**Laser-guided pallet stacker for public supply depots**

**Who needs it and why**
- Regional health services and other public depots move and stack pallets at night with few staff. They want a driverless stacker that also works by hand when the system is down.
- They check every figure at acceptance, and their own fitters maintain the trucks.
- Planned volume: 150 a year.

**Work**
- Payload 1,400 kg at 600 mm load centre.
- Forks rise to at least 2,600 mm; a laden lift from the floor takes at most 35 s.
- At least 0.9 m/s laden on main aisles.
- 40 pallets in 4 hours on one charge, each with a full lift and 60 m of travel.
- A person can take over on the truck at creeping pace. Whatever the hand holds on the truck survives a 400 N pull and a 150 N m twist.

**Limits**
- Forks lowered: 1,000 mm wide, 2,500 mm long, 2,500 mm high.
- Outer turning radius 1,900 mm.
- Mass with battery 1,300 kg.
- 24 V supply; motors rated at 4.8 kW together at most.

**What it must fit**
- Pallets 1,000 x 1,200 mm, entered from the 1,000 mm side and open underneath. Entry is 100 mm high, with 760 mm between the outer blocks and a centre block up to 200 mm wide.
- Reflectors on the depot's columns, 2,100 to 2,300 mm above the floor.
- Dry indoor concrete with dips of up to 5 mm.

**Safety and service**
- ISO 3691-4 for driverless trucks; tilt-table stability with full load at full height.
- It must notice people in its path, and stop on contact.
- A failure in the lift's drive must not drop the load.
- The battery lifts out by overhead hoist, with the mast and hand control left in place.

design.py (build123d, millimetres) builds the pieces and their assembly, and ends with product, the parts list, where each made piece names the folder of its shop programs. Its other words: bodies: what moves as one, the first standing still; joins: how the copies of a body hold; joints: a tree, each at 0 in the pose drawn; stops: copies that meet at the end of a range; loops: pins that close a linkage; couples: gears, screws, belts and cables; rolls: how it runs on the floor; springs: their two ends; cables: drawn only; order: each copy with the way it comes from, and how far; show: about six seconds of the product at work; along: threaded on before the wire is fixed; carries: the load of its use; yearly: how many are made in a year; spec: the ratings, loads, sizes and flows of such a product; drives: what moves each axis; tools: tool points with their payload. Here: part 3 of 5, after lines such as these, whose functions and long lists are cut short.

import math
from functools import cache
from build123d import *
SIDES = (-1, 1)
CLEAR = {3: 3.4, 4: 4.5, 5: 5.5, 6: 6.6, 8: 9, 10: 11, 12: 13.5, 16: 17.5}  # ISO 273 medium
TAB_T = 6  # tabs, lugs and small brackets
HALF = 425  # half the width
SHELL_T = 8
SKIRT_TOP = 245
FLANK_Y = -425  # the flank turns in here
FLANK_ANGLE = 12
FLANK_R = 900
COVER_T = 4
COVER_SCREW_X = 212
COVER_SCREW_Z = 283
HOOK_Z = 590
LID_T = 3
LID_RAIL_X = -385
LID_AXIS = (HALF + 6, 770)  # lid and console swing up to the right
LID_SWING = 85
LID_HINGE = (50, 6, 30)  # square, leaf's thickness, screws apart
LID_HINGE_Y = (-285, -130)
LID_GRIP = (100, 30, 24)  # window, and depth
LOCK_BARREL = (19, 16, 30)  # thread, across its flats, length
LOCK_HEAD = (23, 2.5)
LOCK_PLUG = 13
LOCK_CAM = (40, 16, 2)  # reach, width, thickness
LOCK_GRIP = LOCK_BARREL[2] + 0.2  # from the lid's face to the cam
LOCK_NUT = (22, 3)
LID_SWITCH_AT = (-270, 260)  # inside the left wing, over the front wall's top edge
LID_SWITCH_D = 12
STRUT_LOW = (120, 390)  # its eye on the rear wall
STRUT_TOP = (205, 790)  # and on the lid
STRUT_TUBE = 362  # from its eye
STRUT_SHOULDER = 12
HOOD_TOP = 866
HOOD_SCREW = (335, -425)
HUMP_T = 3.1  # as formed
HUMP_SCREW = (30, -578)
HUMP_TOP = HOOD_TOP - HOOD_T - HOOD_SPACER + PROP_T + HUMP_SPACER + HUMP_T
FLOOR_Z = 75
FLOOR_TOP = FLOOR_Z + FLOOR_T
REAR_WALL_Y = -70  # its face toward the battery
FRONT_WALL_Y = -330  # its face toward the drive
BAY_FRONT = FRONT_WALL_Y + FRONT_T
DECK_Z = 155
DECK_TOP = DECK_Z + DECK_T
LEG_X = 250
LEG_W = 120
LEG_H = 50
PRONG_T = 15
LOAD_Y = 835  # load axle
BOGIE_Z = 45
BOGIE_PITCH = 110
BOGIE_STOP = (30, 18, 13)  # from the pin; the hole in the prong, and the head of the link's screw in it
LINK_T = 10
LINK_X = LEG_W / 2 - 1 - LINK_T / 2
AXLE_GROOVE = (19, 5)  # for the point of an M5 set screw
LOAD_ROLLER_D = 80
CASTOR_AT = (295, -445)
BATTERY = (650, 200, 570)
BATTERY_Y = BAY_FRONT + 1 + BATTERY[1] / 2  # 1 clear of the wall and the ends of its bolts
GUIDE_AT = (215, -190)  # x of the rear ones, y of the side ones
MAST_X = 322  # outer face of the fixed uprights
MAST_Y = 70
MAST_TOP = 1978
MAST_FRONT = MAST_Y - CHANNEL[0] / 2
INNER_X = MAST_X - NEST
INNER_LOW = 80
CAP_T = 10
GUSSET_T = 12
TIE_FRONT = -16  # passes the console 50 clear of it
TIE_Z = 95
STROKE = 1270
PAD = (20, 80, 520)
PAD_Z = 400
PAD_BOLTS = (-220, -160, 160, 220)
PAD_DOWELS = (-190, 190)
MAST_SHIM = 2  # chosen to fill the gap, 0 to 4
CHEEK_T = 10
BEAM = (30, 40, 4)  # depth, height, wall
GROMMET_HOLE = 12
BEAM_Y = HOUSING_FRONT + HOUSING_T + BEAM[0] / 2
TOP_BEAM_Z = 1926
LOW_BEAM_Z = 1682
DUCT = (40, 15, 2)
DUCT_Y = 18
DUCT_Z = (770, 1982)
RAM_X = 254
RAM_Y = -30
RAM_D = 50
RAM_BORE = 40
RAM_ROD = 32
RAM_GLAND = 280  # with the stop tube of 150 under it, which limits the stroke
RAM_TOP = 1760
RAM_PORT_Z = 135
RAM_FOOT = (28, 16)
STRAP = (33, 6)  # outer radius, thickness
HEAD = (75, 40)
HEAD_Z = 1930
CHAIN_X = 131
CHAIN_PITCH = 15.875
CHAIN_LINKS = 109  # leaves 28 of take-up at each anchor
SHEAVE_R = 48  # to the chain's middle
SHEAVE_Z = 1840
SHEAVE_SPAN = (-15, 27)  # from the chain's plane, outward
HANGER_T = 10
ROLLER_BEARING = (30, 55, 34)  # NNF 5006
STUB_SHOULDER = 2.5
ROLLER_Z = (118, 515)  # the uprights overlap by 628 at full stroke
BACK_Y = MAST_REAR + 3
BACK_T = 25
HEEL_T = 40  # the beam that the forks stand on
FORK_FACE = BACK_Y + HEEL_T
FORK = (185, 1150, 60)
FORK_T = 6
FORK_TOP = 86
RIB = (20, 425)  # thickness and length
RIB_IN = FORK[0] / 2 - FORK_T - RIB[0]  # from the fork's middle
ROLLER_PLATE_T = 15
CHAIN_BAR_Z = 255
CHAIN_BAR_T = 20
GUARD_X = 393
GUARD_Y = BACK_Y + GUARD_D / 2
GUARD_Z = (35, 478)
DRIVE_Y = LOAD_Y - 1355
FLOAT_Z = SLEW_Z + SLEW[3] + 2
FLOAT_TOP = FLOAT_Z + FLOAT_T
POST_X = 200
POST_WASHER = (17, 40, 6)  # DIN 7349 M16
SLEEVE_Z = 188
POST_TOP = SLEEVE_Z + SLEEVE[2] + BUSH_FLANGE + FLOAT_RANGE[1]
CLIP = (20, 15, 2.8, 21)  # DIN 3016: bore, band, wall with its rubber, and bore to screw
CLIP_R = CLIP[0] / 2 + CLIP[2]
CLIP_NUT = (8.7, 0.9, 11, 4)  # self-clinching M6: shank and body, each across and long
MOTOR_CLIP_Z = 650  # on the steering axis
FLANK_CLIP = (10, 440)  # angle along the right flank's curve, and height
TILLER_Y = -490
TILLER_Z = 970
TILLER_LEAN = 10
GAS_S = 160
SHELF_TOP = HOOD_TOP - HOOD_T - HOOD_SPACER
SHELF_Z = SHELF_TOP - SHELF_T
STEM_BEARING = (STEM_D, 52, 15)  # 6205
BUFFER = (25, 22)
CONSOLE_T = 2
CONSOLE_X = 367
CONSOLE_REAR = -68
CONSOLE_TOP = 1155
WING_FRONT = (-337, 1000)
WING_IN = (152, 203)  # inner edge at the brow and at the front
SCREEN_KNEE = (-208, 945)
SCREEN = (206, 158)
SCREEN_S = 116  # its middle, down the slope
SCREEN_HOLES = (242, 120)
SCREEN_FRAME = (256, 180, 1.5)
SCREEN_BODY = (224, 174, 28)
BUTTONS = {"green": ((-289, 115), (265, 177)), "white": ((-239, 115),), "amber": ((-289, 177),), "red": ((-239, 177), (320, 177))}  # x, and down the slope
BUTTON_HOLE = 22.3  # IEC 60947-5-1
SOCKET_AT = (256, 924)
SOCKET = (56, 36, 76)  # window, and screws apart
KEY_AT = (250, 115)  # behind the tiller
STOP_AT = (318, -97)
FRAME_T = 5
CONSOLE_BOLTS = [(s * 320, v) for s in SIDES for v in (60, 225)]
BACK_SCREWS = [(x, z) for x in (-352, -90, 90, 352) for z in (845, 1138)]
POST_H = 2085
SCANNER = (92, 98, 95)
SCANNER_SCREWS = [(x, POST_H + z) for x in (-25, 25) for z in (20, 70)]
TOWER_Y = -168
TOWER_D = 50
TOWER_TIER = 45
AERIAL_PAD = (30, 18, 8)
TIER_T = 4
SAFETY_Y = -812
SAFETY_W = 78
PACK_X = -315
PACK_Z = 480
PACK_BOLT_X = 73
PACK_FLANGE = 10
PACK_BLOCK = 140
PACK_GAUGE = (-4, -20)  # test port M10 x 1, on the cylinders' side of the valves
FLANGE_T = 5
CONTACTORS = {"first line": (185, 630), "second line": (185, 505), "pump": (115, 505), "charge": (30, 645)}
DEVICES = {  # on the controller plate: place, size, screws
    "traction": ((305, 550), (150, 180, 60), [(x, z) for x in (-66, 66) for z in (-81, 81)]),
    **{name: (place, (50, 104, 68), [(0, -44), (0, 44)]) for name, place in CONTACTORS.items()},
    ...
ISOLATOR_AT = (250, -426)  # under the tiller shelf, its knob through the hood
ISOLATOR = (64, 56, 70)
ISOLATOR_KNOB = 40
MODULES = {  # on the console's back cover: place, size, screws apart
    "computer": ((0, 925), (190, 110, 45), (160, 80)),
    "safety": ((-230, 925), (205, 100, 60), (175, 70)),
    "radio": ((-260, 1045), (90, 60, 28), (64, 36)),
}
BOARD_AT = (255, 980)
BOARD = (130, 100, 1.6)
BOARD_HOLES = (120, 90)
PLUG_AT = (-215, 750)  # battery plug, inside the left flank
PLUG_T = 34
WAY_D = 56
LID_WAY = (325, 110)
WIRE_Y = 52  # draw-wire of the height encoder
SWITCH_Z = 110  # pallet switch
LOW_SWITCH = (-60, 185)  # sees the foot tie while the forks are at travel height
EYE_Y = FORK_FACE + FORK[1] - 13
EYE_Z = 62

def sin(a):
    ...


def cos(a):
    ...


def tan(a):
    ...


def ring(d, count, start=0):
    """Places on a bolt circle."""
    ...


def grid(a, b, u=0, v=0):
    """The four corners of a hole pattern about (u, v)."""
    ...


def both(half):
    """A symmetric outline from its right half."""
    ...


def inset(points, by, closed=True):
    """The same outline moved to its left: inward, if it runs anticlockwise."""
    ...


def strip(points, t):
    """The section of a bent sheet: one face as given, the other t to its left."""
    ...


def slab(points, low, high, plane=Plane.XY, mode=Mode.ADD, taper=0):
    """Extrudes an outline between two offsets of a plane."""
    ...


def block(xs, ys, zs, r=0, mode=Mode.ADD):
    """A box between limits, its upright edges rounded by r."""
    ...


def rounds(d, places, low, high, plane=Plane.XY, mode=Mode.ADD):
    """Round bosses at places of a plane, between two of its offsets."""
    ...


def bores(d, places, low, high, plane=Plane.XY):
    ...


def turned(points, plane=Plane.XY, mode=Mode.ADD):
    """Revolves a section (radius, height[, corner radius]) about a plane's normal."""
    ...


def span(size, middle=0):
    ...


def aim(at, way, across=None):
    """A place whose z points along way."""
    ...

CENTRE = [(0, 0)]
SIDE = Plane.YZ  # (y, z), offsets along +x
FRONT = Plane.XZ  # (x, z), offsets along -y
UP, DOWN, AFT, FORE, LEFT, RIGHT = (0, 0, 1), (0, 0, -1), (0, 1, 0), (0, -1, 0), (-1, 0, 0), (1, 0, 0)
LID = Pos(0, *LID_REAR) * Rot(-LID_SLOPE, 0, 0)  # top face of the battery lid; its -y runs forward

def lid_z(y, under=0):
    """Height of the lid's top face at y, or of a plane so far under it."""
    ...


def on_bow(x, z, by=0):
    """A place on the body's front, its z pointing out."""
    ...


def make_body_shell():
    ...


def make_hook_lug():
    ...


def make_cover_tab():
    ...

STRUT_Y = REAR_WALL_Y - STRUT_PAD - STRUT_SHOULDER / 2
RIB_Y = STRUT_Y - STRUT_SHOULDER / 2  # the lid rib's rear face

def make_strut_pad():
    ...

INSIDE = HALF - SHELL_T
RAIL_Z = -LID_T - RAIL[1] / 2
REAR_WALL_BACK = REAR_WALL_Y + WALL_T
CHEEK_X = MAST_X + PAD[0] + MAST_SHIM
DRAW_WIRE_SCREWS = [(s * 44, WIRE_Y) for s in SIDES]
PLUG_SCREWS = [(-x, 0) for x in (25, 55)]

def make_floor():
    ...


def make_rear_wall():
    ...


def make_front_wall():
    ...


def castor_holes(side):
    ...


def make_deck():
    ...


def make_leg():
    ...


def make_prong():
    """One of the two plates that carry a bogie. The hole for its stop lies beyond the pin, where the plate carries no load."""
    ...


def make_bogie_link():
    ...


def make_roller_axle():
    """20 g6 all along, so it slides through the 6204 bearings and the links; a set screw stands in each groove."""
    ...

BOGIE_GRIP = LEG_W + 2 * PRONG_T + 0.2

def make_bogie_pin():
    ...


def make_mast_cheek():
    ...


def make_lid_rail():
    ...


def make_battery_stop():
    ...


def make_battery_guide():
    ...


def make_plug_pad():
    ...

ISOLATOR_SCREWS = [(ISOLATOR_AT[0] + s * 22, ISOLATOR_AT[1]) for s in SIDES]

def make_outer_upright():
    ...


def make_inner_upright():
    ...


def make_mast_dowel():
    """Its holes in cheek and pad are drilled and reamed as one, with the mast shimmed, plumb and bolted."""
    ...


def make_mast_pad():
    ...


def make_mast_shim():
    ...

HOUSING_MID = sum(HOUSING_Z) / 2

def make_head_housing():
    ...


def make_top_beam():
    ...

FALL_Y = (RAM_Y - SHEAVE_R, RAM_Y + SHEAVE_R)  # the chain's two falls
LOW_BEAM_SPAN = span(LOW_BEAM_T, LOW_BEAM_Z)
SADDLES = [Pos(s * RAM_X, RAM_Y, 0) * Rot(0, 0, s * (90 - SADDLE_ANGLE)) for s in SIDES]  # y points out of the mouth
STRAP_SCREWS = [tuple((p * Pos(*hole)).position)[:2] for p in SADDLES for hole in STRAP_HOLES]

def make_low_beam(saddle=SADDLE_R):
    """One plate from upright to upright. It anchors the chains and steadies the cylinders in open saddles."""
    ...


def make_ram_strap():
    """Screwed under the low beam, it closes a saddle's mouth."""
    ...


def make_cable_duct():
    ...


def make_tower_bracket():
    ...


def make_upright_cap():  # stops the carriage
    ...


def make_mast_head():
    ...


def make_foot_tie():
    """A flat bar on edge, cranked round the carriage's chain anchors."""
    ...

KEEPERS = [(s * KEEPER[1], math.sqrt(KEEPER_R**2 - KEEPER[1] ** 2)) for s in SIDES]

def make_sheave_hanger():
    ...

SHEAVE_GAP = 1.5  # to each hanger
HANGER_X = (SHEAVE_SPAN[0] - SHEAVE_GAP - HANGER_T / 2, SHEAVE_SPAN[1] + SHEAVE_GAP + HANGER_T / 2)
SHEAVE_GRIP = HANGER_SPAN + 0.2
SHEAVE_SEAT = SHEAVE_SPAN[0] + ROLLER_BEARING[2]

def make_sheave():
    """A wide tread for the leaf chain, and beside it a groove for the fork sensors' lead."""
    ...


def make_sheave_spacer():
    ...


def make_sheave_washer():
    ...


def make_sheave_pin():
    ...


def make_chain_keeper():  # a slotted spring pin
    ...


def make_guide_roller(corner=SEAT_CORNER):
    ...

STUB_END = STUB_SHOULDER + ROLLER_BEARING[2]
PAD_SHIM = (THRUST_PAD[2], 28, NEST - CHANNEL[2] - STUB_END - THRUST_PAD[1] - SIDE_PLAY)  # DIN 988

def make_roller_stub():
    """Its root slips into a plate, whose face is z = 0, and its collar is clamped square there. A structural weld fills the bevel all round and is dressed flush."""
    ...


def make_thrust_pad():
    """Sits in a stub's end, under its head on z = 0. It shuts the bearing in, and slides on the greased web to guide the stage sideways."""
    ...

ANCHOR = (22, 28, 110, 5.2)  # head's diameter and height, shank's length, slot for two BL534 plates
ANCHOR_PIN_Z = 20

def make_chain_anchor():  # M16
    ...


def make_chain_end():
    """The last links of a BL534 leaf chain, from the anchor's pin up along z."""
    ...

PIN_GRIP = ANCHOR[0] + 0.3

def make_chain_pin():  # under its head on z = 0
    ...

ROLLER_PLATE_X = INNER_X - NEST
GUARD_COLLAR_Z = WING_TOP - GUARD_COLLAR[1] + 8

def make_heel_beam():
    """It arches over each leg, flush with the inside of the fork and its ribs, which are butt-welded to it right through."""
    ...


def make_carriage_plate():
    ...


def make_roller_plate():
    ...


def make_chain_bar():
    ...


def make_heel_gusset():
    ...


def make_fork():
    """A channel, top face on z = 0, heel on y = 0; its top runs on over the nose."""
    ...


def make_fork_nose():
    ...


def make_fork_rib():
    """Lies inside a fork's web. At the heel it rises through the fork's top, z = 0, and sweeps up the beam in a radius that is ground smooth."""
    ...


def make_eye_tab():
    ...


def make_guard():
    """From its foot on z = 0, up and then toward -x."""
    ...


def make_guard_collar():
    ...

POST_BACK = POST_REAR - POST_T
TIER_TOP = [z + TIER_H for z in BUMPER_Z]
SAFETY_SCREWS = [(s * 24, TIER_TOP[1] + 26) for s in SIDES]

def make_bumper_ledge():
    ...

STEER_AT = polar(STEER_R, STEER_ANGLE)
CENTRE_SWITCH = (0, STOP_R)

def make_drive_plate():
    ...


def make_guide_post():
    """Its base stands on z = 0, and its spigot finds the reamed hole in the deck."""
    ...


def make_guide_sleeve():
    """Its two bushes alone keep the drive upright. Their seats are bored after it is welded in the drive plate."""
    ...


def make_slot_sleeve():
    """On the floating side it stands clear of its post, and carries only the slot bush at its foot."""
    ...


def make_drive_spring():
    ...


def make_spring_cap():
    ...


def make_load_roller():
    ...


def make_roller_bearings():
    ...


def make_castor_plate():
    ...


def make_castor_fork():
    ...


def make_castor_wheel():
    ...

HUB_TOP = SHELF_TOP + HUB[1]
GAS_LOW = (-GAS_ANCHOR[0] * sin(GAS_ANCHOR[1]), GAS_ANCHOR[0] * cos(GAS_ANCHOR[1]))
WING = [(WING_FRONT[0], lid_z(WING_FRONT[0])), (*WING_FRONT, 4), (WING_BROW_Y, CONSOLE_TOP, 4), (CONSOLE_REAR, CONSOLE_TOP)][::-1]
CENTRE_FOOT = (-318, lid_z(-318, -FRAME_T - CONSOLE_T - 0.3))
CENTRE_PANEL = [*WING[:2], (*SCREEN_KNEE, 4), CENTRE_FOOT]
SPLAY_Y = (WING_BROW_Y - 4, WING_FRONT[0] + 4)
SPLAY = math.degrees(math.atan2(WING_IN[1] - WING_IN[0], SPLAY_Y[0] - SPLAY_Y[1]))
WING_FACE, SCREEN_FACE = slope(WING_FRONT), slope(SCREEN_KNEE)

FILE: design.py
SOCKET_SCREWS = [(SOCKET_AT[0] + s * SOCKET[2] / 2, SOCKET_AT[1]) for s in SIDES]
MODULE_SCREWS = [p for at, _, apart in MODULES.values() for p in grid(*apart, *at)]
BOARD_POSTS = grid(*BOARD_HOLES, *BOARD_AT)


def socket_window(low, high):
    slab([(SOCKET_AT[0] + x, SOCKET_AT[1] + z, 4) for x, z in both([(SOCKET[0] / 2, -SOCKET[1] / 2), (SOCKET[0] / 2, SOCKET[1] / 2)])], low, high, FRONT, Mode.SUBTRACT)
    bores(CLEAR[4], SOCKET_SCREWS, low, high, FRONT)


def make_wing(side):
    edge = CONSOLE_X - CONSOLE_T
    with BuildPart() as wing:
        slab(strip(WING, CONSOLE_T), *span(2 * edge), SIDE)
        slab([(side * x, y) for x, y in ((edge, 0), (WING_IN[0], 0), *zip(WING_IN, SPLAY_Y), (WING_IN[1], -400), (edge, -400))], 800, 1200, mode=Mode.INTERSECT)
        bores(BUTTON_HOLE, [(x, -s) for places in BUTTONS.values() for x, s in places if x * side > 0], -5, 1, Plane(WING_FACE))
        bores(BUTTON_HOLE, [(side * STOP_AT[0], STOP_AT[1])], CONSOLE_TOP - 5, CONSOLE_TOP)
        if side > 0:
            bores(BUTTON_HOLE, [(KEY_AT[0], -KEY_AT[1])], -5, 1, Plane(WING_FACE))
            socket_window(-WING_FRONT[0] - 5, -WING_FRONT[0] + 1)
    return wing.part


def make_centre_panel():
    with BuildPart() as panel:
        slab(strip(CENTRE_PANEL, CONSOLE_T), *span(2 * WING_IN[1] + 12), SIDE)
        for s in SIDES:  # lies between the wings on top, and runs on behind their cheeks below
            slab([(s * WING_IN[0], 50), (s * WING_IN[0], -12, 0), (s * 250, -12), (s * 250, 50)], -80, 30, Plane(SCREEN_FACE), Mode.SUBTRACT)
        slab([(x, y - SCREEN_S, 2) for x, y in both([(SCREEN[0] / 2, -SCREEN[1] / 2), (SCREEN[0] / 2, SCREEN[1] / 2)])], -5, 1, Plane(SCREEN_FACE), Mode.SUBTRACT)
        bores(4, grid(*SCREEN_HOLES, 0, -SCREEN_S), -5, 1, Plane(SCREEN_FACE))  # for flush clinch studs
    return panel.part


def make_console_side():
    with BuildPart() as side:
        slab([(CONSOLE_REAR, lid_z(CONSOLE_REAR)), *WING], *span(CONSOLE_T), SIDE)
    return side.part


def make_wing_cheek():
    """Closes a wing toward the screen; its y runs along the splay."""
    (_, a, b, _), c, d = inset(WING, CONSOLE_T, False), CENTRE_PANEL[1], CENTRE_PANEL[2]
    under, face = (b[1] - a[1]) / (b[0] - a[0]), (d[1] - c[1]) / (d[0] - c[0])
    y = (a[1] - c[1] - under * a[0] + face * c[0]) / (face - under)
    front = WING_FRONT[0] + CONSOLE_T
    outline = [(y, c[1] + face * (y - c[0])), (*b[:2], 3), (front, lid_z(front, -FRAME_T)), (CENTRE_FOOT[0] - 1, lid_z(CENTRE_FOOT[0], -FRAME_T)), (CENTRE_FOOT[0] - 1, CENTRE_FOOT[1]), (*SCREEN_KNEE, 5)]
    with BuildPart() as cheek:
        slab([((y - SPLAY_Y[0]) / cos(SPLAY), z, r) for y, z, r in inset(outline, 0.3)], *span(CONSOLE_T), SIDE)
    return cheek.part


def make_console_floor():
    with BuildPart() as floor:
        block(span(2 * (CONSOLE_X - CONSOLE_T)), (-271.5, -9), (0, FRAME_T), 2)
        bores(WAY_D + 6, [(LID_WAY[0], -LID_WAY[1])], 0, FRAME_T)
        block(span(500), (-190, -50), (0, FRAME_T), 20, Mode.SUBTRACT)
        bores(5, [(x, -v) for x, v in CONSOLE_BOLTS], 0, FRAME_T)
        bores(LID_SWITCH_D, [(LID_SWITCH_AT[0], -LID_SWITCH_AT[1])], 0, FRAME_T)
    return floor.part


FRAME_LOW = lid_z(CONSOLE_REAR - FRAME_T)


def make_console_frame():
    half = CONSOLE_X - CONSOLE_T
    with BuildPart() as frame:
        block(span(2 * half), (FRAME_LOW, CONSOLE_TOP - CONSOLE_T), (0, FRAME_T))
        block(span(2 * half - 48), (857, 1126), (0, FRAME_T), 12, Mode.SUBTRACT)
        bores(5, BACK_SCREWS, 0, FRAME_T)
    return frame.part

def make_back_cover():
    with BuildPart() as cover:
        block(span(2 * CONSOLE_X - 6), (832, CONSOLE_TOP - 4), (-CONSOLE_T, 0), 5)
        bores(CLEAR[5], BACK_SCREWS, -CONSOLE_T, 0)
        bores(CLEAR[4], MODULE_SCREWS, -CONSOLE_T, 0)
        bores(4.2, BOARD_POSTS, -CONSOLE_T, 0)
        with BuildSketch():
            with Locations((0, 1060)), GridLocations(14, 0, 13, 1):
                SlotOverall(70, 5, rotation=90)
        extrude(amount=-CONSOLE_T, mode=Mode.SUBTRACT)
    return cover.part


def make_socket_panel():
    with BuildPart() as panel:
        slab([(WING_IN[1] + 2, 876, 3), (CONSOLE_X - 1, 876, 3), (CONSOLE_X - 1, WING_FRONT[1] - 3, 3), (WING_IN[1] + 2, WING_FRONT[1] - 3, 3)], 0, CONSOLE_T, FRONT)
        socket_window(0, CONSOLE_T)
    return panel.part


def make_io_board():
    with BuildPart() as board:
        block(span(BOARD[0]), span(BOARD[1]), (0, BOARD[2]))
        bores(3.2, grid(*BOARD_HOLES), 0, BOARD[2])
    return board.part


# Bought units


def make_ram_barrel():
    high = RAM_TOP - FLOOR_TOP
    port = Plane((0, 0, RAM_PORT_Z - FLOOR_TOP), RIGHT, FORE)
    with BuildPart() as barrel:
        block(span(RAM_FOOT[0]), span(RAM_FOOT[1]), (-9, 0), 3)  # its tenon keeps the port forward
        turned([(0, 0), (RAM_D / 2 - 1, 0), (RAM_D / 2, 1), (RAM_D / 2, high - 2), (RAM_D / 2 - 2, high), (RAM_ROD / 2 + 0.05, high), (RAM_ROD / 2 + 0.05, high - RAM_GLAND), (RAM_BORE / 2, high - RAM_GLAND), (RAM_BORE / 2, high - RAM_GLAND - 50 - STROKE), (0, high - RAM_GLAND - 50 - STROKE)])
        bores(28, CENTRE, 20, 30, port)
        bores(16, CENTRE, 6, 20, port)
        bores(8, CENTRE, -4, 6, port)
        bores(8, CENTRE, RAM_PORT_Z - FLOOR_TOP, high - RAM_GLAND - 50 - STROKE)
    return barrel.part


def make_ram_rod():
    low, top = RAM_TOP - FLOOR_TOP - RAM_GLAND - 50 - STROKE, HEAD_Z - FLOOR_TOP
    with BuildPart() as rod:
        turned([(0, low), (RAM_BORE / 2 - 0.05, low), (RAM_BORE / 2 - 0.05, low + 50), (RAM_ROD / 2, low + 50), (RAM_ROD / 2, top - 1), (RAM_ROD / 2 - 1, top), (0, top)])
        bores(12, CENTRE, top - 26, top)
    return rod.part


def make_burst_valve():  # its seat on z = 0
    with BuildPart() as valve:
        turned([(0, -11), (7, -11), (8, -10), (8, 0), (12, 0), (12, 28), (0, 28)])
        slab(ring(30, 6, 30), 28, 62)
        bores(6, CENTRE, -11, 46)
    return valve.part


def make_power_pack():  # on the wall, z = 0
    with BuildPart() as pack:
        block(span(136), (-300, -35), (8, 150))  # tank
        fillet(pack.edges(), 14)
        block(span(2 * PACK_BOLT_X + 24), span(70), (0, PACK_FLANGE), 6)
        block(span(120), span(70), (PACK_FLANGE, PACK_BLOCK))  # valve block
        bores(10, [PACK_GAUGE], PACK_BLOCK - 12, PACK_BLOCK)
        turned([(0, PACK_BLOCK), (18, PACK_BLOCK), (18, 185, 3), (0, 185)], Plane((30, 0, 0)))  # lowering valve's coil
        slab([(u - 30, v) for u, v in ring(24, 6)], PACK_BLOCK, 165)  # relief valve
        turned([(0, 0), (50, 0), (50, 14), (56, 14), (56, 190, 8), (0, 190)], Plane((0, 35, 78), RIGHT, AFT))  # motor
        rounds(8, [(s * 22, 78) for s in SIDES], -240, -225, FRONT)
        bores(CLEAR[10], [(s * PACK_BOLT_X, 0) for s in SIDES], 0, PACK_FLANGE)
    return pack.part


def make_slack_switch():  # its seat on z = 0
    with BuildPart() as switch:
        turned([(0, -9), (4.5, -9), (5, -8.5), (5, 0), (8, 0), (8, 12), (11, 12), (11, 62, 2), (0, 62)])
        slab(ring(24 / cos(30), 6), 12, 30)
    return switch.part


def make_battery_tray():
    length, depth, high = BATTERY
    with BuildPart() as tray:
        block(span(length), span(depth), (0, high), 4)
        block(span(length - 8), span(depth - 8), (4, high), mode=Mode.SUBTRACT)
        bores(26, [(s * 50, high - 24) for s in SIDES], *span(length), SIDE)
    return tray.part


CELLS = [((k - 2.5) * (BATTERY[0] - 8) / 6, s * (BATTERY[1] - 8) / 4) for k in range(6) for s in SIDES]
CELL_TOP = BATTERY[2] - 45


def make_battery_cells():
    length, depth, _ = BATTERY
    with BuildPart() as cells:
        block(span(length - 8), span(depth - 8), (4, CELL_TOP - 20))
        for x, y in CELLS:
            block(span(104, x), span(93, y), (CELL_TOP - 20, CELL_TOP))
        rounds(30, CELLS, CELL_TOP, CELL_TOP + 18)  # valve caps
        for x, y in CELLS[:-2]:  # links
            block((x + 24, x + 83), span(20, y), (CELL_TOP, CELL_TOP + 14), 9)
        block(span(20, CELLS[0][0] - 34), span(116), (CELL_TOP, CELL_TOP + 14), 9)
        rounds(20, [(x + 34, y) for x, y in CELLS[-2:]], CELL_TOP, CELL_TOP + 14)
    return cells.part


def make_battery_plug():  # the fixed half lies toward -x
    with BuildPart() as plug:
        block((-80, 10), span(70), (0, PLUG_T), 3)
        block((10, 75), span(64), (2, PLUG_T - 2), 3)
        bores(CLEAR[6], PLUG_SCREWS, 0, PLUG_T)
    return plug.part


ISOLATOR_STUD = -28


def make_isolator():  # hangs under z = 0
    width, depth, high = ISOLATOR
    with BuildPart() as case:
        block(span(width), span(depth), (-high, 0), 6)
        rounds(10, [(0, ISOLATOR_STUD)], *span(width + 24), SIDE)
        bores(6, [(x - ISOLATOR_AT[0], 0) for x, _ in ISOLATOR_SCREWS], -12, 0)
        bores(12, CENTRE, -20, 0)
    return case.part


def make_isolator_knob():  # struck down, it breaks the battery's plus lead
    r, hood = ISOLATOR_KNOB / 2, HOOD_TOP - SHELF_Z
    with BuildPart() as knob:
        turned([(0, -20), (6, -20), (6, hood - 8), (r, hood - 8), (r, hood + 26, 8), (0, hood + 28)])
    return knob.part


def hinge_leaf(side):
    """Half of a bolt-on hinge, its axis along y and its seat on z = -t; the middle knuckle is the moving one's."""
    size, t, apart = LID_HINGE
    with BuildPart() as leaf:
        block((0, side * size / 2), span(size), (-t, 0))
        fillet(leaf.edges().filter_by(Axis.Z).sort_by(lambda e: side * e.center().X)[-2:], 5)
        rounds(2 * t, CENTRE, *span(size), FRONT)
        for ends in [span(size / 2 + 0.4)] if side < 0 else [(s * size / 4, s * size / 2) for s in SIDES]:
            bores(2 * t + 0.6, CENTRE, *ends, FRONT)
        rounds(6 + 0.06 * (side > 0), CENTRE, *span(size), FRONT, Mode.ADD if side < 0 else Mode.SUBTRACT)
        bores(6.4, [(side * apart / 2, s * apart / 2) for s in SIDES], -t, 0)
    return leaf.part


def make_hinge_fixed_leaf():
    return hinge_leaf(-1)


def make_hinge_moving_leaf():
    return hinge_leaf(1)


STRUT_ENDS = [Vector(x, STRUT_Y, z) for x, z in (STRUT_LOW, STRUT_TOP)]
LID_PIVOT = Vector(LID_AXIS[0], STRUT_Y, LID_AXIS[1])
STRUT_OPEN = (LID_PIVOT + (STRUT_ENDS[1] - LID_PIVOT).rotate(Axis.Y, LID_SWING) - STRUT_ENDS[0]).length


def strut_eye():
    with BuildPart() as eye:
        rounds(16, CENTRE, *span(10), FRONT)
        block(span(10), span(10), (0, 20))
        bores(8.1, CENTRE, *span(10), FRONT)
    return eye.part


def make_lid_strut_rod():  # from its eye toward +z
    piston = STRUT_OPEN - STRUT_TUBE + 12
    with BuildPart() as rod:
        add(strut_eye())
        turned([(0, 20), (4, 20), (4, piston), (7.45, piston), (7.45, piston + 10), (0, piston + 10)])
    return rod.part


def make_lid_strut_tube():  # from its eye toward +z
    with BuildPart() as tube:
        add(strut_eye())
        turned([(0, 20), (9, 20, 3), (9, STRUT_TUBE, 1.5), (4.05, STRUT_TUBE), (4.05, STRUT_TUBE - 12), (7.5, STRUT_TUBE - 12), (7.5, 26), (0, 26)])
    return tube.part


def make_strut_screw():  # ISO 7379, its shoulder's end on z = 0
    return screw(6, 8, [(3, 0), (3.99, 0), (3.99, STRUT_SHOULDER), (6.5, STRUT_SHOULDER), (6.5, STRUT_SHOULDER + 5), (6, STRUT_SHOULDER + 5.5)], 4)


def make_lid_grip():
    """A pocket with a lip for the fingers, its flange on z = 0."""
    length, width, deep = LID_GRIP
    with BuildPart() as grip:
        block(span(length + 8), span(width + 8), (0, 1.5), 9)
        block(span(length - 0.2), span(width - 0.2), (-deep, 0), 6)
        block(span(length - 20), span(width + 1), (-LID_T - 3, -LID_T - 0.1))
        block(span(length - 4), span(width - 4), (2 - deep, -1), 4, Mode.SUBTRACT)
        block(span(length - 4), (2 - width / 2, width / 2 - 8), (-1, 1.5), 4, Mode.SUBTRACT)
    return grip.part


def make_lock_barrel():  # under its head on z = 0
    (d, flats, length), (head, high) = LOCK_BARREL, LOCK_HEAD
    with BuildPart() as barrel:
        rounds(d, CENTRE, -length, 0)
        block(span(head), span(flats), (-length, 0), mode=Mode.INTERSECT)
        turned([(0, 0), (head / 2, 0), (head / 2, high - 1), (head / 2 - 1, high), (0, high)])
        bores(LOCK_PLUG + 0.1, CENTRE, -length, high)
    return barrel.part


def make_lock_plug():  # locked and with its key out, its cam toward +x
    reach, width, t = LOCK_CAM
    cam = (-LOCK_GRIP - t, -LOCK_GRIP)
    with BuildPart() as plug:
        rounds(LOCK_PLUG, CENTRE, -LOCK_GRIP, LOCK_HEAD[1])
        block(span(2.3), span(7.8), (-14, LOCK_HEAD[1]), mode=Mode.SUBTRACT)
        rounds(width, CENTRE, *cam)
        slab([(0, -width / 2), (reach, -width / 2, 3), (reach, width / 2, 3), (0, width / 2)], *cam)
        slab(ring(9.2, 6), cam[0] - 3.5, cam[0])
    return plug.part


def make_lock_nut():
    across, high = LOCK_NUT
    with BuildPart() as hexagon:
        slab(ring(across / cos(30), 6), -high, 0)
        bores(LOCK_BARREL[0], CENTRE, -high, 0)
    return hexagon.part


def device(name):
    """A flanged case of the controller plate, standing on z = 0."""
    _, (width, high, depth), screws = DEVICES[name]
    upright = abs(screws[0][1]) > 0
    with BuildPart() as case:
        block(span(width), span(high), (0, FLANGE_T), 4)
        if name in CONTACTORS:
            turned([(0, FLANGE_T), (24, FLANGE_T), (24, depth - 14, 3), (0, depth - 14)])
            rounds(8, [(0, s * 13) for s in SIDES], depth - 14, depth)
        else:
            block(span(width - (4 if upright else 28)), span(high - (36 if upright else 4)), (FLANGE_T, depth), 5)
        if name == "traction":
            rounds(12, [(x, 50) for x in range(-52, 53, 26)], depth, depth + 8)  # B+, B-, U, V, W
            block(span(70), (-60, -36), (depth, depth + 12), 3)
        bores(CLEAR[5], screws, 0, FLANGE_T)
    return case.part


def module(name):
    """A case on the console's back cover, standing on z = 0."""
    _, (width, high, depth), apart = MODULES[name]
    with BuildPart() as case:
        block(span(width), span(high), (0, depth), 5)
        if name == "computer":
            for x in range(-80, 81, 16):
                block(span(8, x), span(high), (depth - 10, depth), mode=Mode.SUBTRACT)
        bores(4, grid(*apart), 0, 8)
    return case.part


def make_screen_case():  # its frame lies behind the panel, z = 0
    width, high, t = SCREEN_FRAME
    with BuildPart() as case:
        block(span(width), span(high), (-t, 0), 4)
        block(span(SCREEN_BODY[0]), span(SCREEN_BODY[1]), (-SCREEN_BODY[2], -t), 3)
        bores(CLEAR[4], grid(*SCREEN_HOLES), -t, 0)
    return case.part


def make_screen_glass():
    with BuildPart() as glass:
        block(span(SCREEN[0] - 1), span(SCREEN[1] - 1), (0, CONSOLE_T), 1.5)
    return glass.part


def make_button():
    with BuildPart() as button:
        turned([(0, -42), (9, -42), (9, -16), (11, -16), (11, 0), (15, 0), (15, 7, 2), (12, 7), (12, 9, 1.5), (0, 9.6)])
    return button.part


def make_key_switch():  # with its key out
    with BuildPart() as switch:
        turned([(0, -45), (9, -45), (9, -16), (11, -16), (11, 0), (15, 0), (15, 9, 2), (0, 9)])
        block(span(2), span(8), (1, 9), mode=Mode.SUBTRACT)
    return switch.part


def make_button_nut():
    with BuildPart() as nut:
        slab(ring(30, 6), -5, 0)
        bores(22, CENTRE, -5, 0)
    return nut.part


def make_stop_body():
    with BuildPart() as body:
        turned([(0, -46), (10, -46), (10, -14), (11, -14), (11, 0), (14.75, 0), (14.75, 11, 1.2), (9, 11), (9, 5), (0, 5)])
    return body.part


def make_stop_head():
    with BuildPart() as head:
        turned([(0, 5), (9, 5), (9, 18), (20, 18, 1.5), (20, 32, 9), (0, 33)])
    return head.part


def make_charging_socket():
    width, high, apart = SOCKET
    with BuildPart() as socket:
        slab(both([(apart / 2 + 8, -high / 2 - 6, 6), (apart / 2 + 6, 8, 6), (width / 2, high / 2 + 8, 8)]), 0, 9)
        block(span(width - 1), span(high - 1), (-45, 0), 4)
        block(span(width - 8), span(high - 6), (-30, 9), 5, Mode.SUBTRACT)
        for d, places in ((16, [(s * 13, 0) for s in SIDES]), (7, grid(8, 20))):  # sleeves shroud the two poles, two pilots and two auxiliary contacts
            rounds(d, places, -30, 2)
            bores(d / 2, places, -24, 2)
        bores(4, [(s * apart / 2, 0) for s in SIDES], 0, 8)
    return socket.part


def make_scanner_body():
    width, depth, high = SCANNER
    with BuildPart() as body:
        block(span(width), span(depth), (0, high), 13)
        fillet(body.faces().sort_by(Axis.Z)[-1].edges(), 8)
        turned([(0, high), (12, high), (12, high + 52), (34, high + 52), (34, high + 60, 4), (0, high + 65)])
        turned([(0, 0), (6, 0), (6, 12, 2), (0, 12)], Plane((width / 2 - 1, 20 - depth / 2, 7), AFT, RIGHT))  # breather cap
        bores(6, [(x, z - POST_H) for x, z in SCANNER_SCREWS], -depth / 2, 10 - depth / 2, FRONT)
    return body.part


def make_scanner_window():
    with BuildPart() as window:
        turned([(12, SCANNER[2]), (28, SCANNER[2]), (32, SCANNER[2] + 52), (12, SCANNER[2] + 52)])
    return window.part


def make_tower_base():
    with BuildPart() as base:
        turned([(0, -6), (8, -6), (8, 0), (11, 0), (11, 18), (TOWER_D / 2, 22, 3), (TOWER_D / 2, 72), (0, 72)])
    return base.part


def make_tower_tier():
    with BuildPart() as tier_lens:
        turned([(0, 0), (TOWER_D / 2, 0, 1), (TOWER_D / 2, TOWER_TIER, 2), (0, TOWER_TIER)])
    return tier_lens.part


def make_aerial():
    with BuildPart() as aerial:
        turned([(0, -AERIAL_PAD[2]), (4, -AERIAL_PAD[2]), (4, 0), (6, 0), (6, 5), (3, 9), (2, 88, 1.5), (0, 88)])
    return aerial.part


def make_safety_scanner():
    """Upside down: its case stands out of the top tier, z = 0."""
    with BuildPart() as case:
        block(span(SAFETY_W), span(SAFETY_W), (-14, 38), 10)
        bores(5, [(x, z - TIER_TOP[1]) for x, z in SAFETY_SCREWS], -SAFETY_W / 2, 9 - SAFETY_W / 2, FRONT)
    return case.part


def make_safety_scanner_hood():
    with BuildPart() as hood:
        turned([(0, -14), (37, -14), (37, -45), (30, -85, 4), (0, -85)])
    return hood.part


def make_safety_scanner_cap():
    with BuildPart() as cap:
        block(span(SAFETY_W), span(SAFETY_W), (38, 66), 10)
        fillet(cap.faces().sort_by(Axis.Z)[-1].edges(), 9)
    return cap.part


def barrel_sensor(d, ahead, behind):
    """A threaded sensor whose face looks to -z. Its lock nut seats on z = 0 and sets the gap; the two are drawn as one."""
    with BuildPart() as sensor:
        turned([(0, -ahead), (d / 2 - 0.5, -ahead), (d / 2, 0.5 - ahead), (d / 2, behind), (0, behind)])
        slab(ring(1.45 * d, 6), 0, 3)
    return sensor.part


def make_travel_switch():  # screwed in from the cam's side
    with BuildPart() as switch:
        rounds(8, CENTRE, -20, 6)
        slab(ring(11.5, 6), 0, 3)
    return switch.part


def make_height_encoder():
    with BuildPart() as encoder:
        block(span(106), span(40), (0, 6), 6)
        block(span(70), span(64), (6, 80), 8)
        turned([(0, 80), (8, 80), (5, 96), (0, 96)])
        bores(CLEAR[6], [(x, 0) for x, _ in DRAW_WIRE_SCREWS], 0, 6)
    return encoder.part


def make_hole_plug():
    with BuildPart() as plug:
        turned([(0, -8), (11.5, -8), (13, -HUMP_T - 0.3), (12.45, -HUMP_T - 0.1), (12.45, 0), (21, 0), (21, 2.5, 1.5), (0, 4)])
    return plug.part


def make_grommet():
    r, wall = GROMMET_HOLE / 2, BEAM[2]
    with BuildPart() as grommet:
        turned([(3.2, 2), (r + 2, 2, 1), (r + 2, 0), (r, 0), (r, -wall), (r + 0.8, -wall), (r - 0.5, -wall - 2.5), (3.2, -wall - 2.5)])
    return grommet.part


def cable_bush(hole, wall):
    """Pushed into a wall up to its flange on z = 0, and flush behind."""
    r, t = hole / 2, 1 + hole / 40
    with BuildPart() as liner:
        turned([(r - t, 2, 1), (r + 3, 2), (r + 3, 0), (r, 0), (r, 0.5 - wall), (r - 0.5, -wall), (r - t, -wall)])
    return liner.part


def standoff(length):  # M6, male-female
    with BuildPart() as spacer:
        slab(ring(11.5, 6), 0, length)
        rounds(6, CENTRE, -10, 0)
        bores(6, CENTRE, length - 14, length)
    return spacer.part


def make_hood_buffer():
    with BuildPart() as buffer:
        turned([(0, -10), (3, -10), (3, 0), (BUFFER[0] / 2, 0), (BUFFER[0] / 2, BUFFER[1], 2), (0, BUFFER[1])])
    return buffer.part


def make_lead_clip():  # its legs lie on z = 0 and the leads run along x
    bore, band, _, reach = CLIP
    with BuildPart() as clip:
        rounds(2 * CLIP_R, [(reach, CLIP_R)], *span(band), SIDE)
        block(span(band), (-7, reach), (0, 2))
        bores(bore, [(reach, CLIP_R)], *span(band), SIDE)
        bores(6.4, CENTRE, 0, 2)
    return clip.part


def make_clip_nut():  # its body stands on z = 0
    shank, deep, body, high = CLIP_NUT
    with BuildPart() as clinch:
        turned([(3, -deep), (shank / 2, -deep), (shank / 2, 0), (body / 2, 0), (body / 2, high), (3, high)])
    return clinch.part


# Standard parts

CIRCLIPS = {20: (1.2, 19, 2.6, 4), 25: (1.2, 23.9, 3, 4.4), 30: (1.5, 28.6, 3.5, 5)}  # thickness, groove, width, lug
E_CLIP = (5, 11, 0.7)  # DIN 6799: groove, outside, thickness
CAP_HEADS = {4: (7, 3), 5: (8.5, 4), 6: (10, 5), 8: (13, 6), 10: (16, 8), 12: (18, 10), 16: (24, 14)}  # diameter, key
BUTTON_HEADS = {4: (7.6, 2.2, 2.5), 5: (9.5, 2.75, 3), 6: (10.5, 3.3, 4), 8: (14, 4.4, 5)}  # diameter, height, key


def screw(d, length, head, key):
    """A shank under a head's section (radius, height), with a hexagon socket."""
    top = head[-1][1]
    with BuildPart() as bolt:
        turned([(0, -length), (d / 2 - 0.5, -length), (d / 2, 0.5 - length), *head, (0, top)])
        slab(ring(key / cos(30), 6), top - 0.6 * key, top, mode=Mode.SUBTRACT)
    return bolt.part


@cache
def cap_screw(d, length):
    r, key = CAP_HEADS[d][0] / 2, CAP_HEADS[d][1]
    return screw(d, length, [(d / 2, 0), (r, 0), (r, 0.9 * d), (r - 0.09 * d, d)], key)


@cache
def button_screw(d, length):
    across, high, key = BUTTON_HEADS[d]
    return screw(d, length, [(d / 2, 0), (across / 2, 0), (across / 2, 0.15 * high), (0.42 * across, 0.55 * high), (0.6 * key, high)], key)


@cache
def set_screw(d, length):
    return screw(d, length, [(d / 2, 0)], d / 2)


@cache
def hex_screw(d, length, across, high):
    with BuildPart() as bolt:
        add(nut(d, across, high))
        turned([(0, -length), (d / 2 - 0.6, -length), (d / 2, 0.6 - length), (d / 2, high), (0, high)])
    return bolt.part


@cache
def sunk_screw(d, length):
    return screw(d, length, [(d / 2, -0.62 * d), (1.12 * d, 0)], 5)


@cache
def pan_screw(d, length):
    with BuildPart() as bolt:
        turned([(0, -length), (d / 2 - 0.35, -length), (d / 2, 0.35 - length), (d / 2, 0), (0.94 * d, 0), (0.94 * d, 0.4 * d), (0.6 * d, 0.82 * d), (0, 0.82 * d)])
        for a, b in ((d, d / 4), (d / 4, d)):
            block(span(a), span(b), (0.35 * d, d), mode=Mode.SUBTRACT)
    return bolt.part


@cache
def stud(d, length):
    with BuildPart() as pin:
        turned([(0, 0), (d / 2, 0), (d / 2, length - 0.5), (d / 2 - 0.5, length), (0, length)])
    return pin.part


@cache
def nut(d, across, high):
    with BuildPart() as hexagon:
        slab(ring(across / cos(30), 6), 0, high)
        turned([(d / 2, 0), (across / 2, 0), (across * 0.6, across * 0.08), (across * 0.6, high - across * 0.08), (across / 2, high), (d / 2, high)], mode=Mode.INTERSECT)
    return hexagon.part


@cache
def sleeve(bore, d, length):
    with BuildPart() as tube:
        turned([(bore / 2, 0), (d / 2, 0), (d / 2, length), (bore / 2, length)])
    return tube.part


@cache
def dowel(d, length):
    c = d / 10
    with BuildPart() as pin:
        turned([(0, 0), (d / 2 - c, 0), (d / 2, c), (d / 2, length - c), (d / 2 - c, length), (0, length)])
    return pin.part


@cache
def bush(bore, d, length, flange):
    wall = (d - bore) / 2
    with BuildPart() as liner:
        turned([(bore / 2, wall, 1.75 * wall), (flange / 2, wall), (flange / 2, 0), (d / 2, 0), (d / 2, wall - length + 0.5), (d / 2 - 0.3, wall - length), (bore / 2, wall - length)])
    return liner.part


@cache
def circlip(d):
    t, groove, width, lug = CIRCLIPS[d]
    with BuildPart() as clip:
        rounds(groove + 1.6 * width, [(0, 0.2 * width)], 0, t)
        block(span(12), (-groove / 2 - lug, 0), (0, t))
        rounds(groove + 2 * lug, CENTRE, 0, t, mode=Mode.INTERSECT)
        bores(groove, CENTRE, 0, t)
        block(span(4), (-groove, 0), (0, t), mode=Mode.SUBTRACT)
        bores(2, [(s * 4, -math.sqrt((groove / 2 + lug - 2) ** 2 - 16)) for s in SIDES], 0, t)
    return clip.part


def make_chain_pin_clip():
    groove, outside, t = E_CLIP
    with BuildPart() as clip:
        rounds(outside, CENTRE, 0, t)
        bores(groove, CENTRE, 0, t)
        block(span(4.1), (0, outside), (0, t), mode=Mode.SUBTRACT)
    return clip.part


@cache
def bearing(bore, d, width, outer):
    """The inner or the outer ring; balls and seals are drawn with the outer."""
    split_d = bore + 0.32 * (d - bore)
    seat, track = (d / 2, split_d / 2 + 0.05) if outer else (bore / 2, split_d / 2)
    with BuildPart() as race:
        turned([(track, 0), (seat, 0, 1), (seat, width, 1), (track, width)])
    return race.part


# Places

DRIVE = Pos(0, DRIVE_Y, 0)
TURN = Pos(0, TILLER_Y, 0)
ARM = Pos(0, TILLER_Y, TILLER_Z) * Rot(TILLER_LEAN, 0, 0)
PANEL = aim((0, FRONT_WALL_Y, 0), FORE)
BACK = aim((0, CONSOLE_REAR, 0), FORE)
BAY = aim((0, BAY_FRONT, 0), AFT, LEFT)
PLUG_SEAT = aim((-INSIDE, *PLUG_AT), RIGHT)
LID_HINGES = [aim((LID_AXIS[0], y, LID_AXIS[1]), RIGHT, UP) for y in LID_HINGE_Y]
LID_SWITCH = LID * Pos(LID_SWITCH_AT[0], -LID_SWITCH_AT[1], FRAME_T)
STRUT_WAY = (STRUT_ENDS[1] - STRUT_ENDS[0]).normalized()
STRUT_EYES = [aim(end, tuple(STRUT_WAY * s), tuple(STRUT_WAY.cross(Vector(AFT)))) for end, s in zip(STRUT_ENDS, (1, -1))]
STRUT_PINS = [aim((STRUT_LOW[0], RIB_Y + STRUT_SHOULDER, STRUT_LOW[1]), FORE), aim((STRUT_TOP[0], RIB_Y, STRUT_TOP[1]), AFT)]
OVER = Rot(180, 0, 0)
STUBS = [aim((s * x, MAST_Y, z), (s, 0, 0)) for x in (INNER_X, ROLLER_PLATE_X) for s in SIDES for z in ROLLER_Z]
SHEAVES = [aim((s * CHAIN_X, RAM_Y, SHEAVE_Z), (s, 0, 0)) for s in SIDES]
SEATS = [p * Pos(0, 0, STUB_SHOULDER) for p in STUBS] + [p * Pos(0, 0, SHEAVE_SPAN[0]) for p in SHEAVES]
SHEAVE_PINS = [p * Pos(0, 0, HANGER_X[0] - HANGER_T / 2) * OVER for p in SHEAVES]
BOGIES = [Pos(s * LEG_X, LOAD_Y, BOGIE_Z) for s in SIDES]
BOGIE_PINS = [p * aim((-LEG_W / 2 - PRONG_T, 0, 0), LEFT) for p in BOGIES]
LOAD_AXLES = [aim((s * LEG_X, LOAD_Y + t * BOGIE_PITCH / 2, LOAD_ROLLER_D / 2), RIGHT) for s in SIDES for t in SIDES]
LINKS = [p * Pos(s * LINK_X, 0, 0) for p in BOGIES for s in SIDES]
CASTORS = [Pos(s * CASTOR_AT[0], CASTOR_AT[1], DECK_Z) * Rot(0, 0, -90) for s in SIDES]
POSTS = [DRIVE * Pos(s * POST_X, 0, 0) for s in SIDES]
STEER = DRIVE * Pos(*STEER_AT, 0)
ANCHOR_SEATS = (LOW_BEAM_SPAN, (CHAIN_BAR_Z, CHAIN_BAR_Z + CHAIN_BAR_T))
ANCHOR_STAND = (sum(SHEAVE_Z - top - ANCHOR_PIN_Z for _, top in ANCHOR_SEATS) + math.pi * SHEAVE_R - CHAIN_LINKS * CHAIN_PITCH) / 2
ANCHORS = [Pos(s * CHAIN_X, y, top + ANCHOR_STAND) for y, (_, top) in zip(FALL_Y, ANCHOR_SEATS) for s in SIDES]
ANCHOR_NUTS = [[Pos(s * CHAIN_X, y, seat[k]) for y, seat in zip(FALL_Y, ANCHOR_SEATS) for s in SIDES] for k in (0, 1)]  # under and over each seat
CHAIN_PINS = [p * aim((-ANCHOR[0] / 2, 0, ANCHOR_PIN_Z), LEFT) for p in ANCHORS]
PACK = PANEL * Pos(PACK_X, PACK_Z, 0)
TABS = [on_bow(s * COVER_SCREW_X, COVER_SCREW_Z, COVER_T + 0.1) for s in SIDES]
STEM_SEATS = [TURN * Pos(0, 0, z) for z in (SHELF_TOP, HUB_TOP - STEM_BEARING[2])]
COVER_SEATS = [Pos(s * HOOD_SCREW[0], HOOD_SCREW[1], HOOD_TOP) for s in SIDES] + [p * Pos(0, 0, COVER_T + 0.1) for p in TABS] + [Pos(s * HUMP_SCREW[0], HUMP_SCREW[1], HUMP_TOP) for s in SIDES]
GAS_FROM = Vector(0, TILLER_Y + GAS_LOW[0], TILLER_Z + GAS_LOW[1])
GAS_TO = (ARM * Pos(0, 0, GAS_S)).position
GAS_WAY = (GAS_TO - GAS_FROM).normalized()
ARM_WAY = (0, -sin(TILLER_LEAN), cos(TILLER_LEAN))
ARM_BACK = (0, cos(TILLER_LEAN), sin(TILLER_LEAN))
ARM_FRONT = tuple(-v for v in ARM_BACK)
HEAD_BACK = ARM * aim((0, 0, 0), AFT, LEFT)
STOPS = [Pos(s * STOP_AT[0], STOP_AT[1], CONSOLE_TOP) for s in SIDES]
LAMPS = {colour: [WING_FACE * Pos(x, -s, 0) for x, s in places] for colour, places in BUTTONS.items()}
KEY = WING_FACE * Pos(KEY_AT[0], -KEY_AT[1], 0)
SCREEN_SEAT = SCREEN_FACE * Pos(0, -SCREEN_S, -CONSOLE_T)
FLANK_CURVE = Pos(HALF - FLANK_R, FLANK_Y + FLANK_R * tan(FLANK_ANGLE / 2), FLANK_CLIP[1]) * Rot(0, 0, -FLANK_CLIP[0])
FLANK_TAB = FLANK_CURVE * aim((FLANK_R - SHELL_T - (COVER_SCREW_Z - SKIRT_TOP), 0, 0), FORE, UP)  # a third cover tab, welded inside the right flank, carries the fixed clip
LEAD_CLIPS = [FLANK_TAB, DRIVE * aim((CLIP[3], -CLIP_R, MOTOR_CLIP_Z), AFT, DOWN)]
TOWER = Pos(0, TOWER_Y, LOW_BEAM_Z + BEAM[1] / 2 - 3)
SCANNER_AT = Pos(0, POST_BACK - SCANNER[1] / 2, POST_H)
SAFETY = Pos(0, SAFETY_Y, TIER_TOP[1])
BATTERY_AT = Pos(0, BATTERY_Y, FLOOR_TOP) * Rot(0, 0, 180)
EYES = [aim((s * LEG_X, EYE_Y, EYE_Z), FORE) for s in SIDES]
VALVES = [aim((s * RAM_X, RAM_Y - 20, RAM_PORT_Z), FORE) for s in SIDES]
CHEEK_MID = (WING_IN[0] + CONSOLE_T / 2 / cos(SPLAY), SPLAY_Y[0])


def handed(side):
    """Turns a right-hand piece about z for the left side."""
    return Rot(0, 0, 90 - 90 * side)


def each(places, piece):
    return [place * piece for place in places]


def at(frame, places, z=0, turn=Rot(0, 0, 0)):
    return [frame * Pos(*p, z) * turn for p in places]


def pair(x, y, z, turn=False):
    return [Pos(s * x, y, z) * handed(s if turn else 1) for s in SIDES]


HERE = Location()

if __name__ == "__main__":
    assembly = Compound(children=[
        HERE * make_body_shell(),  # Body shell-1
        Pos(0, 0, DECK_Z) * make_deck(),  # Deck-1
        Pos(0, BAY_FRONT, 0) * make_front_wall(),  # Front wall-1
        Pos(0, REAR_WALL_BACK, 0) * make_rear_wall(),  # Rear wall-1
        Pos(0, 0, FLOOR_Z) * make_floor(),  # Floor-1
        *each(pair(LEG_X, BAY_FRONT, FLOOR_Z - LEG_H / 2), make_leg()),  # Leg
        *each([p * Pos(s * (LEG_W + PRONG_T) / 2, 0, 0) for p in BOGIES for s in SIDES], make_prong()),  # Prong
        *each(pair(CHEEK_X + CHEEK_T / 2, 0, 0), make_mast_cheek()),  # Mast cheek
        LID * Pos(LID_RAIL_X, 0, RAIL_Z) * make_lid_rail(),  # Lid rail-1
        *each([Pos(s * GUIDE_AT[0], REAR_WALL_Y, FLOOR_TOP) * Rot(0, 0, -90) for s in SIDES], make_battery_stop()),  # Battery stop
        *each([Pos(s * INSIDE, GUIDE_AT[1], FLOOR_TOP) * handed(-s) for s in SIDES], make_battery_guide()),  # Battery guide
        PLUG_SEAT * make_plug_pad(),  # Plug pad-1
        aim((STRUT_LOW[0], REAR_WALL_Y, STRUT_LOW[1]), FORE) * make_strut_pad(),  # Strut pad-1
        *each([Pos(0, 0, HOOK_Z - TAB_T / 2) * Rot(0, 90 - 90 * s, 0) for s in SIDES], make_hook_lug()),  # Hook lug
        *each([*TABS, FLANK_TAB], make_cover_tab()),  # Cover tab
        Pos(0, 0, TIER_TOP[1] - TIER_T) * make_bumper_ledge(),  # Bumper ledge-1
        # Load wheels and castors
        *each(LINKS, make_bogie_link()),  # Bogie link
        *each([p * aim((0, s * ((BOGIE_PITCH + AXLE_GROOVE[0]) / 2 + 10), LOAD_ROLLER_D / 2 - BOGIE_Z), (0, s, 0)) for p in LINKS for s in SIDES], set_screw(5, 10)),  # Axle screw
        *each([p * aim((s * (LINK_X + LINK_T / 2), BOGIE_STOP[0], 0), (s, 0, 0)) for p in BOGIES for s in SIDES], cap_screw(8, 10)),  # Bogie stop
        *each(LOAD_AXLES, make_roller_axle()),  # Roller axle
        *each(LOAD_AXLES, make_load_roller()),  # Load roller
        *each(LOAD_AXLES, make_roller_bearings()),  # Load roller bearings
        *each(BOGIE_PINS, make_bogie_pin()),  # Bogie pin

        *each([p * Pos(0, 0, -BOGIE_GRIP - 1.25) for p in BOGIE_PINS], circlip(20)),  # Bogie circlip
        *each(CASTORS, make_castor_plate()),  # Castor plate
        *each(CASTORS, make_castor_fork()),  # Castor fork
        *each(CASTORS, make_castor_wheel()),  # Castor wheel
        *each(at(HERE, castor_holes(-1) + castor_holes(1), DECK_Z - 3, OVER), cap_screw(8, 16)),  # Castor screw
        # Outer mast
        *each(pair(MAST_X, MAST_Y, FLOOR_Z, True), make_outer_upright()),  # Outer upright
        *each(pair(MAST_X + PAD[0] / 2, MAST_Y, PAD_Z), make_mast_pad()),  # Mast pad
        *each(pair(CHEEK_X - MAST_SHIM / 2, MAST_Y, PAD_Z), make_mast_shim()),  # Mast shim
        *each([Pos(0, 0, HOUSING_MID) * Rot(0, 90 - 90 * s, 0) for s in SIDES], make_head_housing()),  # Head housing
        Pos(0, BEAM_Y, TOP_BEAM_Z) * make_top_beam(),  # Top beam-1
        Pos(0, 0, LOW_BEAM_Z) * make_low_beam(),  # Low beam-1
        TOWER * Pos(0, 0, -TAB_T) * make_tower_bracket(),  # Tower bracket-1
        *each(pair(MAST_X + DUCT[1], DUCT_Y, DUCT_Z[0], True), make_cable_duct()),  # Cable duct
        *each([aim((s * (CHEEK_X + CHEEK_T), MAST_Y, PAD_Z + z), (s, 0, 0)) for s in SIDES for z in PAD_BOLTS], cap_screw(12, 30)),  # Mast bolt
        *each([aim((s * MAST_X, MAST_Y, PAD_Z + z), (s, 0, 0)) for s in SIDES for z in PAD_DOWELS], make_mast_dowel()),  # Mast dowel
        *each(pair(RAM_X, RAM_Y, FLOOR_TOP), make_ram_barrel()),  # Lift cylinder
        *each(pair(RAM_X, RAM_Y, FLOOR_TOP), make_ram_rod()),  # Lift rod
        *each(VALVES, make_burst_valve()),  # Burst valve
        *each([Pos(0, 0, LOW_BEAM_SPAN[0]) * p for p in SADDLES], make_ram_strap()),  # Cylinder strap
        *each(at(HERE, STRAP_SCREWS, LOW_BEAM_SPAN[0] - STRAP[1], OVER), button_screw(8, 16)),  # Strap screw
        # Inner mast
        *each(pair(INNER_X, MAST_Y, INNER_LOW, True), make_inner_upright()),  # Inner upright
        *each(pair(INNER_X, MAST_Y, MAST_TOP, True), make_upright_cap()),  # Upright cap
        Pos(0, MAST_FRONT - HEAD[0] / 2, HEAD_Z + HEAD[1] / 2) * make_mast_head(),  # Mast head-1
        Pos(0, 0, TIE_Z) * make_foot_tie(),  # Foot tie-1
        *each([Pos(s * (CHAIN_X + x), RAM_Y, SHEAVE_Z) for s in SIDES for x in HANGER_X], make_sheave_hanger()),  # Sheave hanger
        *each(pair(RAM_X, RAM_Y, HEAD_Z + HEAD[1]), cap_screw(12, 60)),  # Rod screw
        *each(STUBS, make_roller_stub()),  # Roller stub
        *each(SEATS, bearing(*ROLLER_BEARING, False)),  # Mast bearing inner
        *each(SEATS, bearing(*ROLLER_BEARING, True)),  # Mast bearing outer
        *each(SEATS[:8], make_guide_roller()),  # Guide roller
        *each([p * Pos(0, 0, STUB_END) for p in STUBS], sleeve(*PAD_SHIM)),  # Pad shim
        *each([p * Pos(0, 0, STUB_END + PAD_SHIM[2]) for p in STUBS], make_thrust_pad()),  # Thrust pad
        *each([p * Pos(0, 0, -SHEAVE_GRIP - 1.55) for p in SHEAVE_PINS], circlip(30)),  # Mast circlip
        *each(SHEAVES, make_sheave()),  # Sheave
        *each([p * Pos(0, 0, SHEAVE_SEAT) for p in SHEAVES], make_sheave_spacer()),  # Sheave spacer
        *each([p * Pos(0, 0, SHEAVE_SPAN[0] - SHEAVE_GAP) for p in SHEAVES], make_sheave_washer()),  # Sheave washer
        *each(SHEAVE_PINS, make_sheave_pin()),  # Sheave pin
        *each([Pos(0, y, z) * p * OVER for p in SHEAVE_PINS for y, z in KEEPERS], make_chain_keeper()),  # Chain keeper
        *each(ANCHORS, make_chain_anchor()),  # Chain anchor
        *each([p * Pos(0, 0, ANCHOR_PIN_Z) for p in ANCHORS[:2]], make_chain_end()),  # Lift chain
        *each([p * Pos(0, 0, ANCHOR_PIN_Z) for p in ANCHORS[2:]], make_chain_end()),  # Lift chain end
        *each(CHAIN_PINS, make_chain_pin()),  # Chain pin
        *each([p * Pos(0, 0, -PIN_GRIP - E_CLIP[2] - 0.025) for p in CHAIN_PINS], make_chain_pin_clip()),  # Chain pin clip
        *each([p * Pos(0, 0, -14.8) for p in ANCHOR_NUTS[0]], nut(16, 24, 14.8)),  # Anchor nut
        *each(ANCHOR_NUTS[1], nut(16, 24, 8)),  # Lock nut
        # Carriage
        Pos(0, BACK_Y + BACK_T, 0) * make_carriage_plate(),  # Carriage plate-1
        Pos(0, FORK_FACE, 0) * make_heel_beam(),  # Heel beam-1
        *each(pair(ROLLER_PLATE_X - ROLLER_PLATE_T / 2, 0, 0), make_roller_plate()),  # Roller plate
        Pos(0, 0, CHAIN_BAR_Z) * make_chain_bar(),  # Chain bar-1
        *each(pair(LEG_X - FORK[0] / 2 + FORK_T + GUSSET_T / 2, 0, 0), make_heel_gusset()),  # Heel gusset
        *each(pair(LEG_X, FORK_FACE, FORK_TOP), make_fork()),  # Fork
        *each(pair(LEG_X, FORK_FACE, FORK_TOP), make_fork_nose()),  # Fork nose
        *each([Pos(s * LEG_X + t * (RIB_IN + RIB[0] / 2), FORK_FACE, FORK_TOP) for s in SIDES for t in SIDES], make_fork_rib()),  # Fork rib
        *each(EYES, make_eye_tab()),  # Eye tab
        *each([p * Pos(0, 0, TAB_T) for p in EYES], barrel_sensor(18, 16, 30)),  # Photocell
        aim((0, BACK_Y, SWITCH_Z), FORE) * barrel_sensor(18, HEEL_T - 1, 30),  # Pallet sensor-1
        *each(pair(GUARD_X, GUARD_Y, GUARD_Z[0], True), make_guard()),  # Guard
        *each(pair(GUARD_X, GUARD_Y, GUARD_COLLAR_Z), make_guard_collar()),  # Guard collar
        Pos(0, WIRE_Y, FLOOR_TOP) * make_height_encoder(),  # Height encoder-1
        *each(at(HERE, DRAW_WIRE_SCREWS, FLOOR_TOP + 6) + [Pos(0, WIRE_Y, CHAIN_BAR_Z) * OVER], cap_screw(6, 16)),  # Encoder screw
        DRIVE * Pos(*CENTRE_SWITCH, FLOAT_Z) * OVER * barrel_sensor(12, 14.5, 24),  # Proximity switch-1
        aim((LOW_SWITCH[0], REAR_WALL_Y, LOW_SWITCH[1]), FORE) * barrel_sensor(18, TIE_FRONT - REAR_WALL_Y - 4, 18),  # Height switch-1
        # Drive unit
        *each([p * Pos(0, 0, DECK_TOP) for p in POSTS], make_guide_post()),  # Guide post
        *each([p * Pos(0, 0, DECK_Z) * OVER for p in POSTS], sleeve(*POST_WASHER)),  # Post washer
        *each([p * Pos(0, 0, DECK_Z - POST_WASHER[2]) * OVER for p in POSTS], cap_screw(16, 40)),  # Post bolt
        *each([p * Pos(0, 0, FLOAT_TOP) for p in POSTS], make_drive_spring()),  # Drive spring
        *each([p * Pos(0, 0, POST_TOP) for p in POSTS], make_spring_cap()),  # Spring cap
        *each([p * Pos(0, 0, POST_TOP + CAP_T) for p in POSTS], hex_screw(12, 60, 18, 7.5)),  # Cap bolt
        DRIVE * Pos(0, 0, FLOAT_Z) * make_drive_plate(),  # Drive plate-1
        POSTS[0] * Pos(0, 0, SLEEVE_Z) * make_guide_sleeve(),  # Guide sleeve-1
        POSTS[1] * Pos(0, 0, SLEEVE_Z) * make_slot_sleeve(),  # Slot sleeve-1
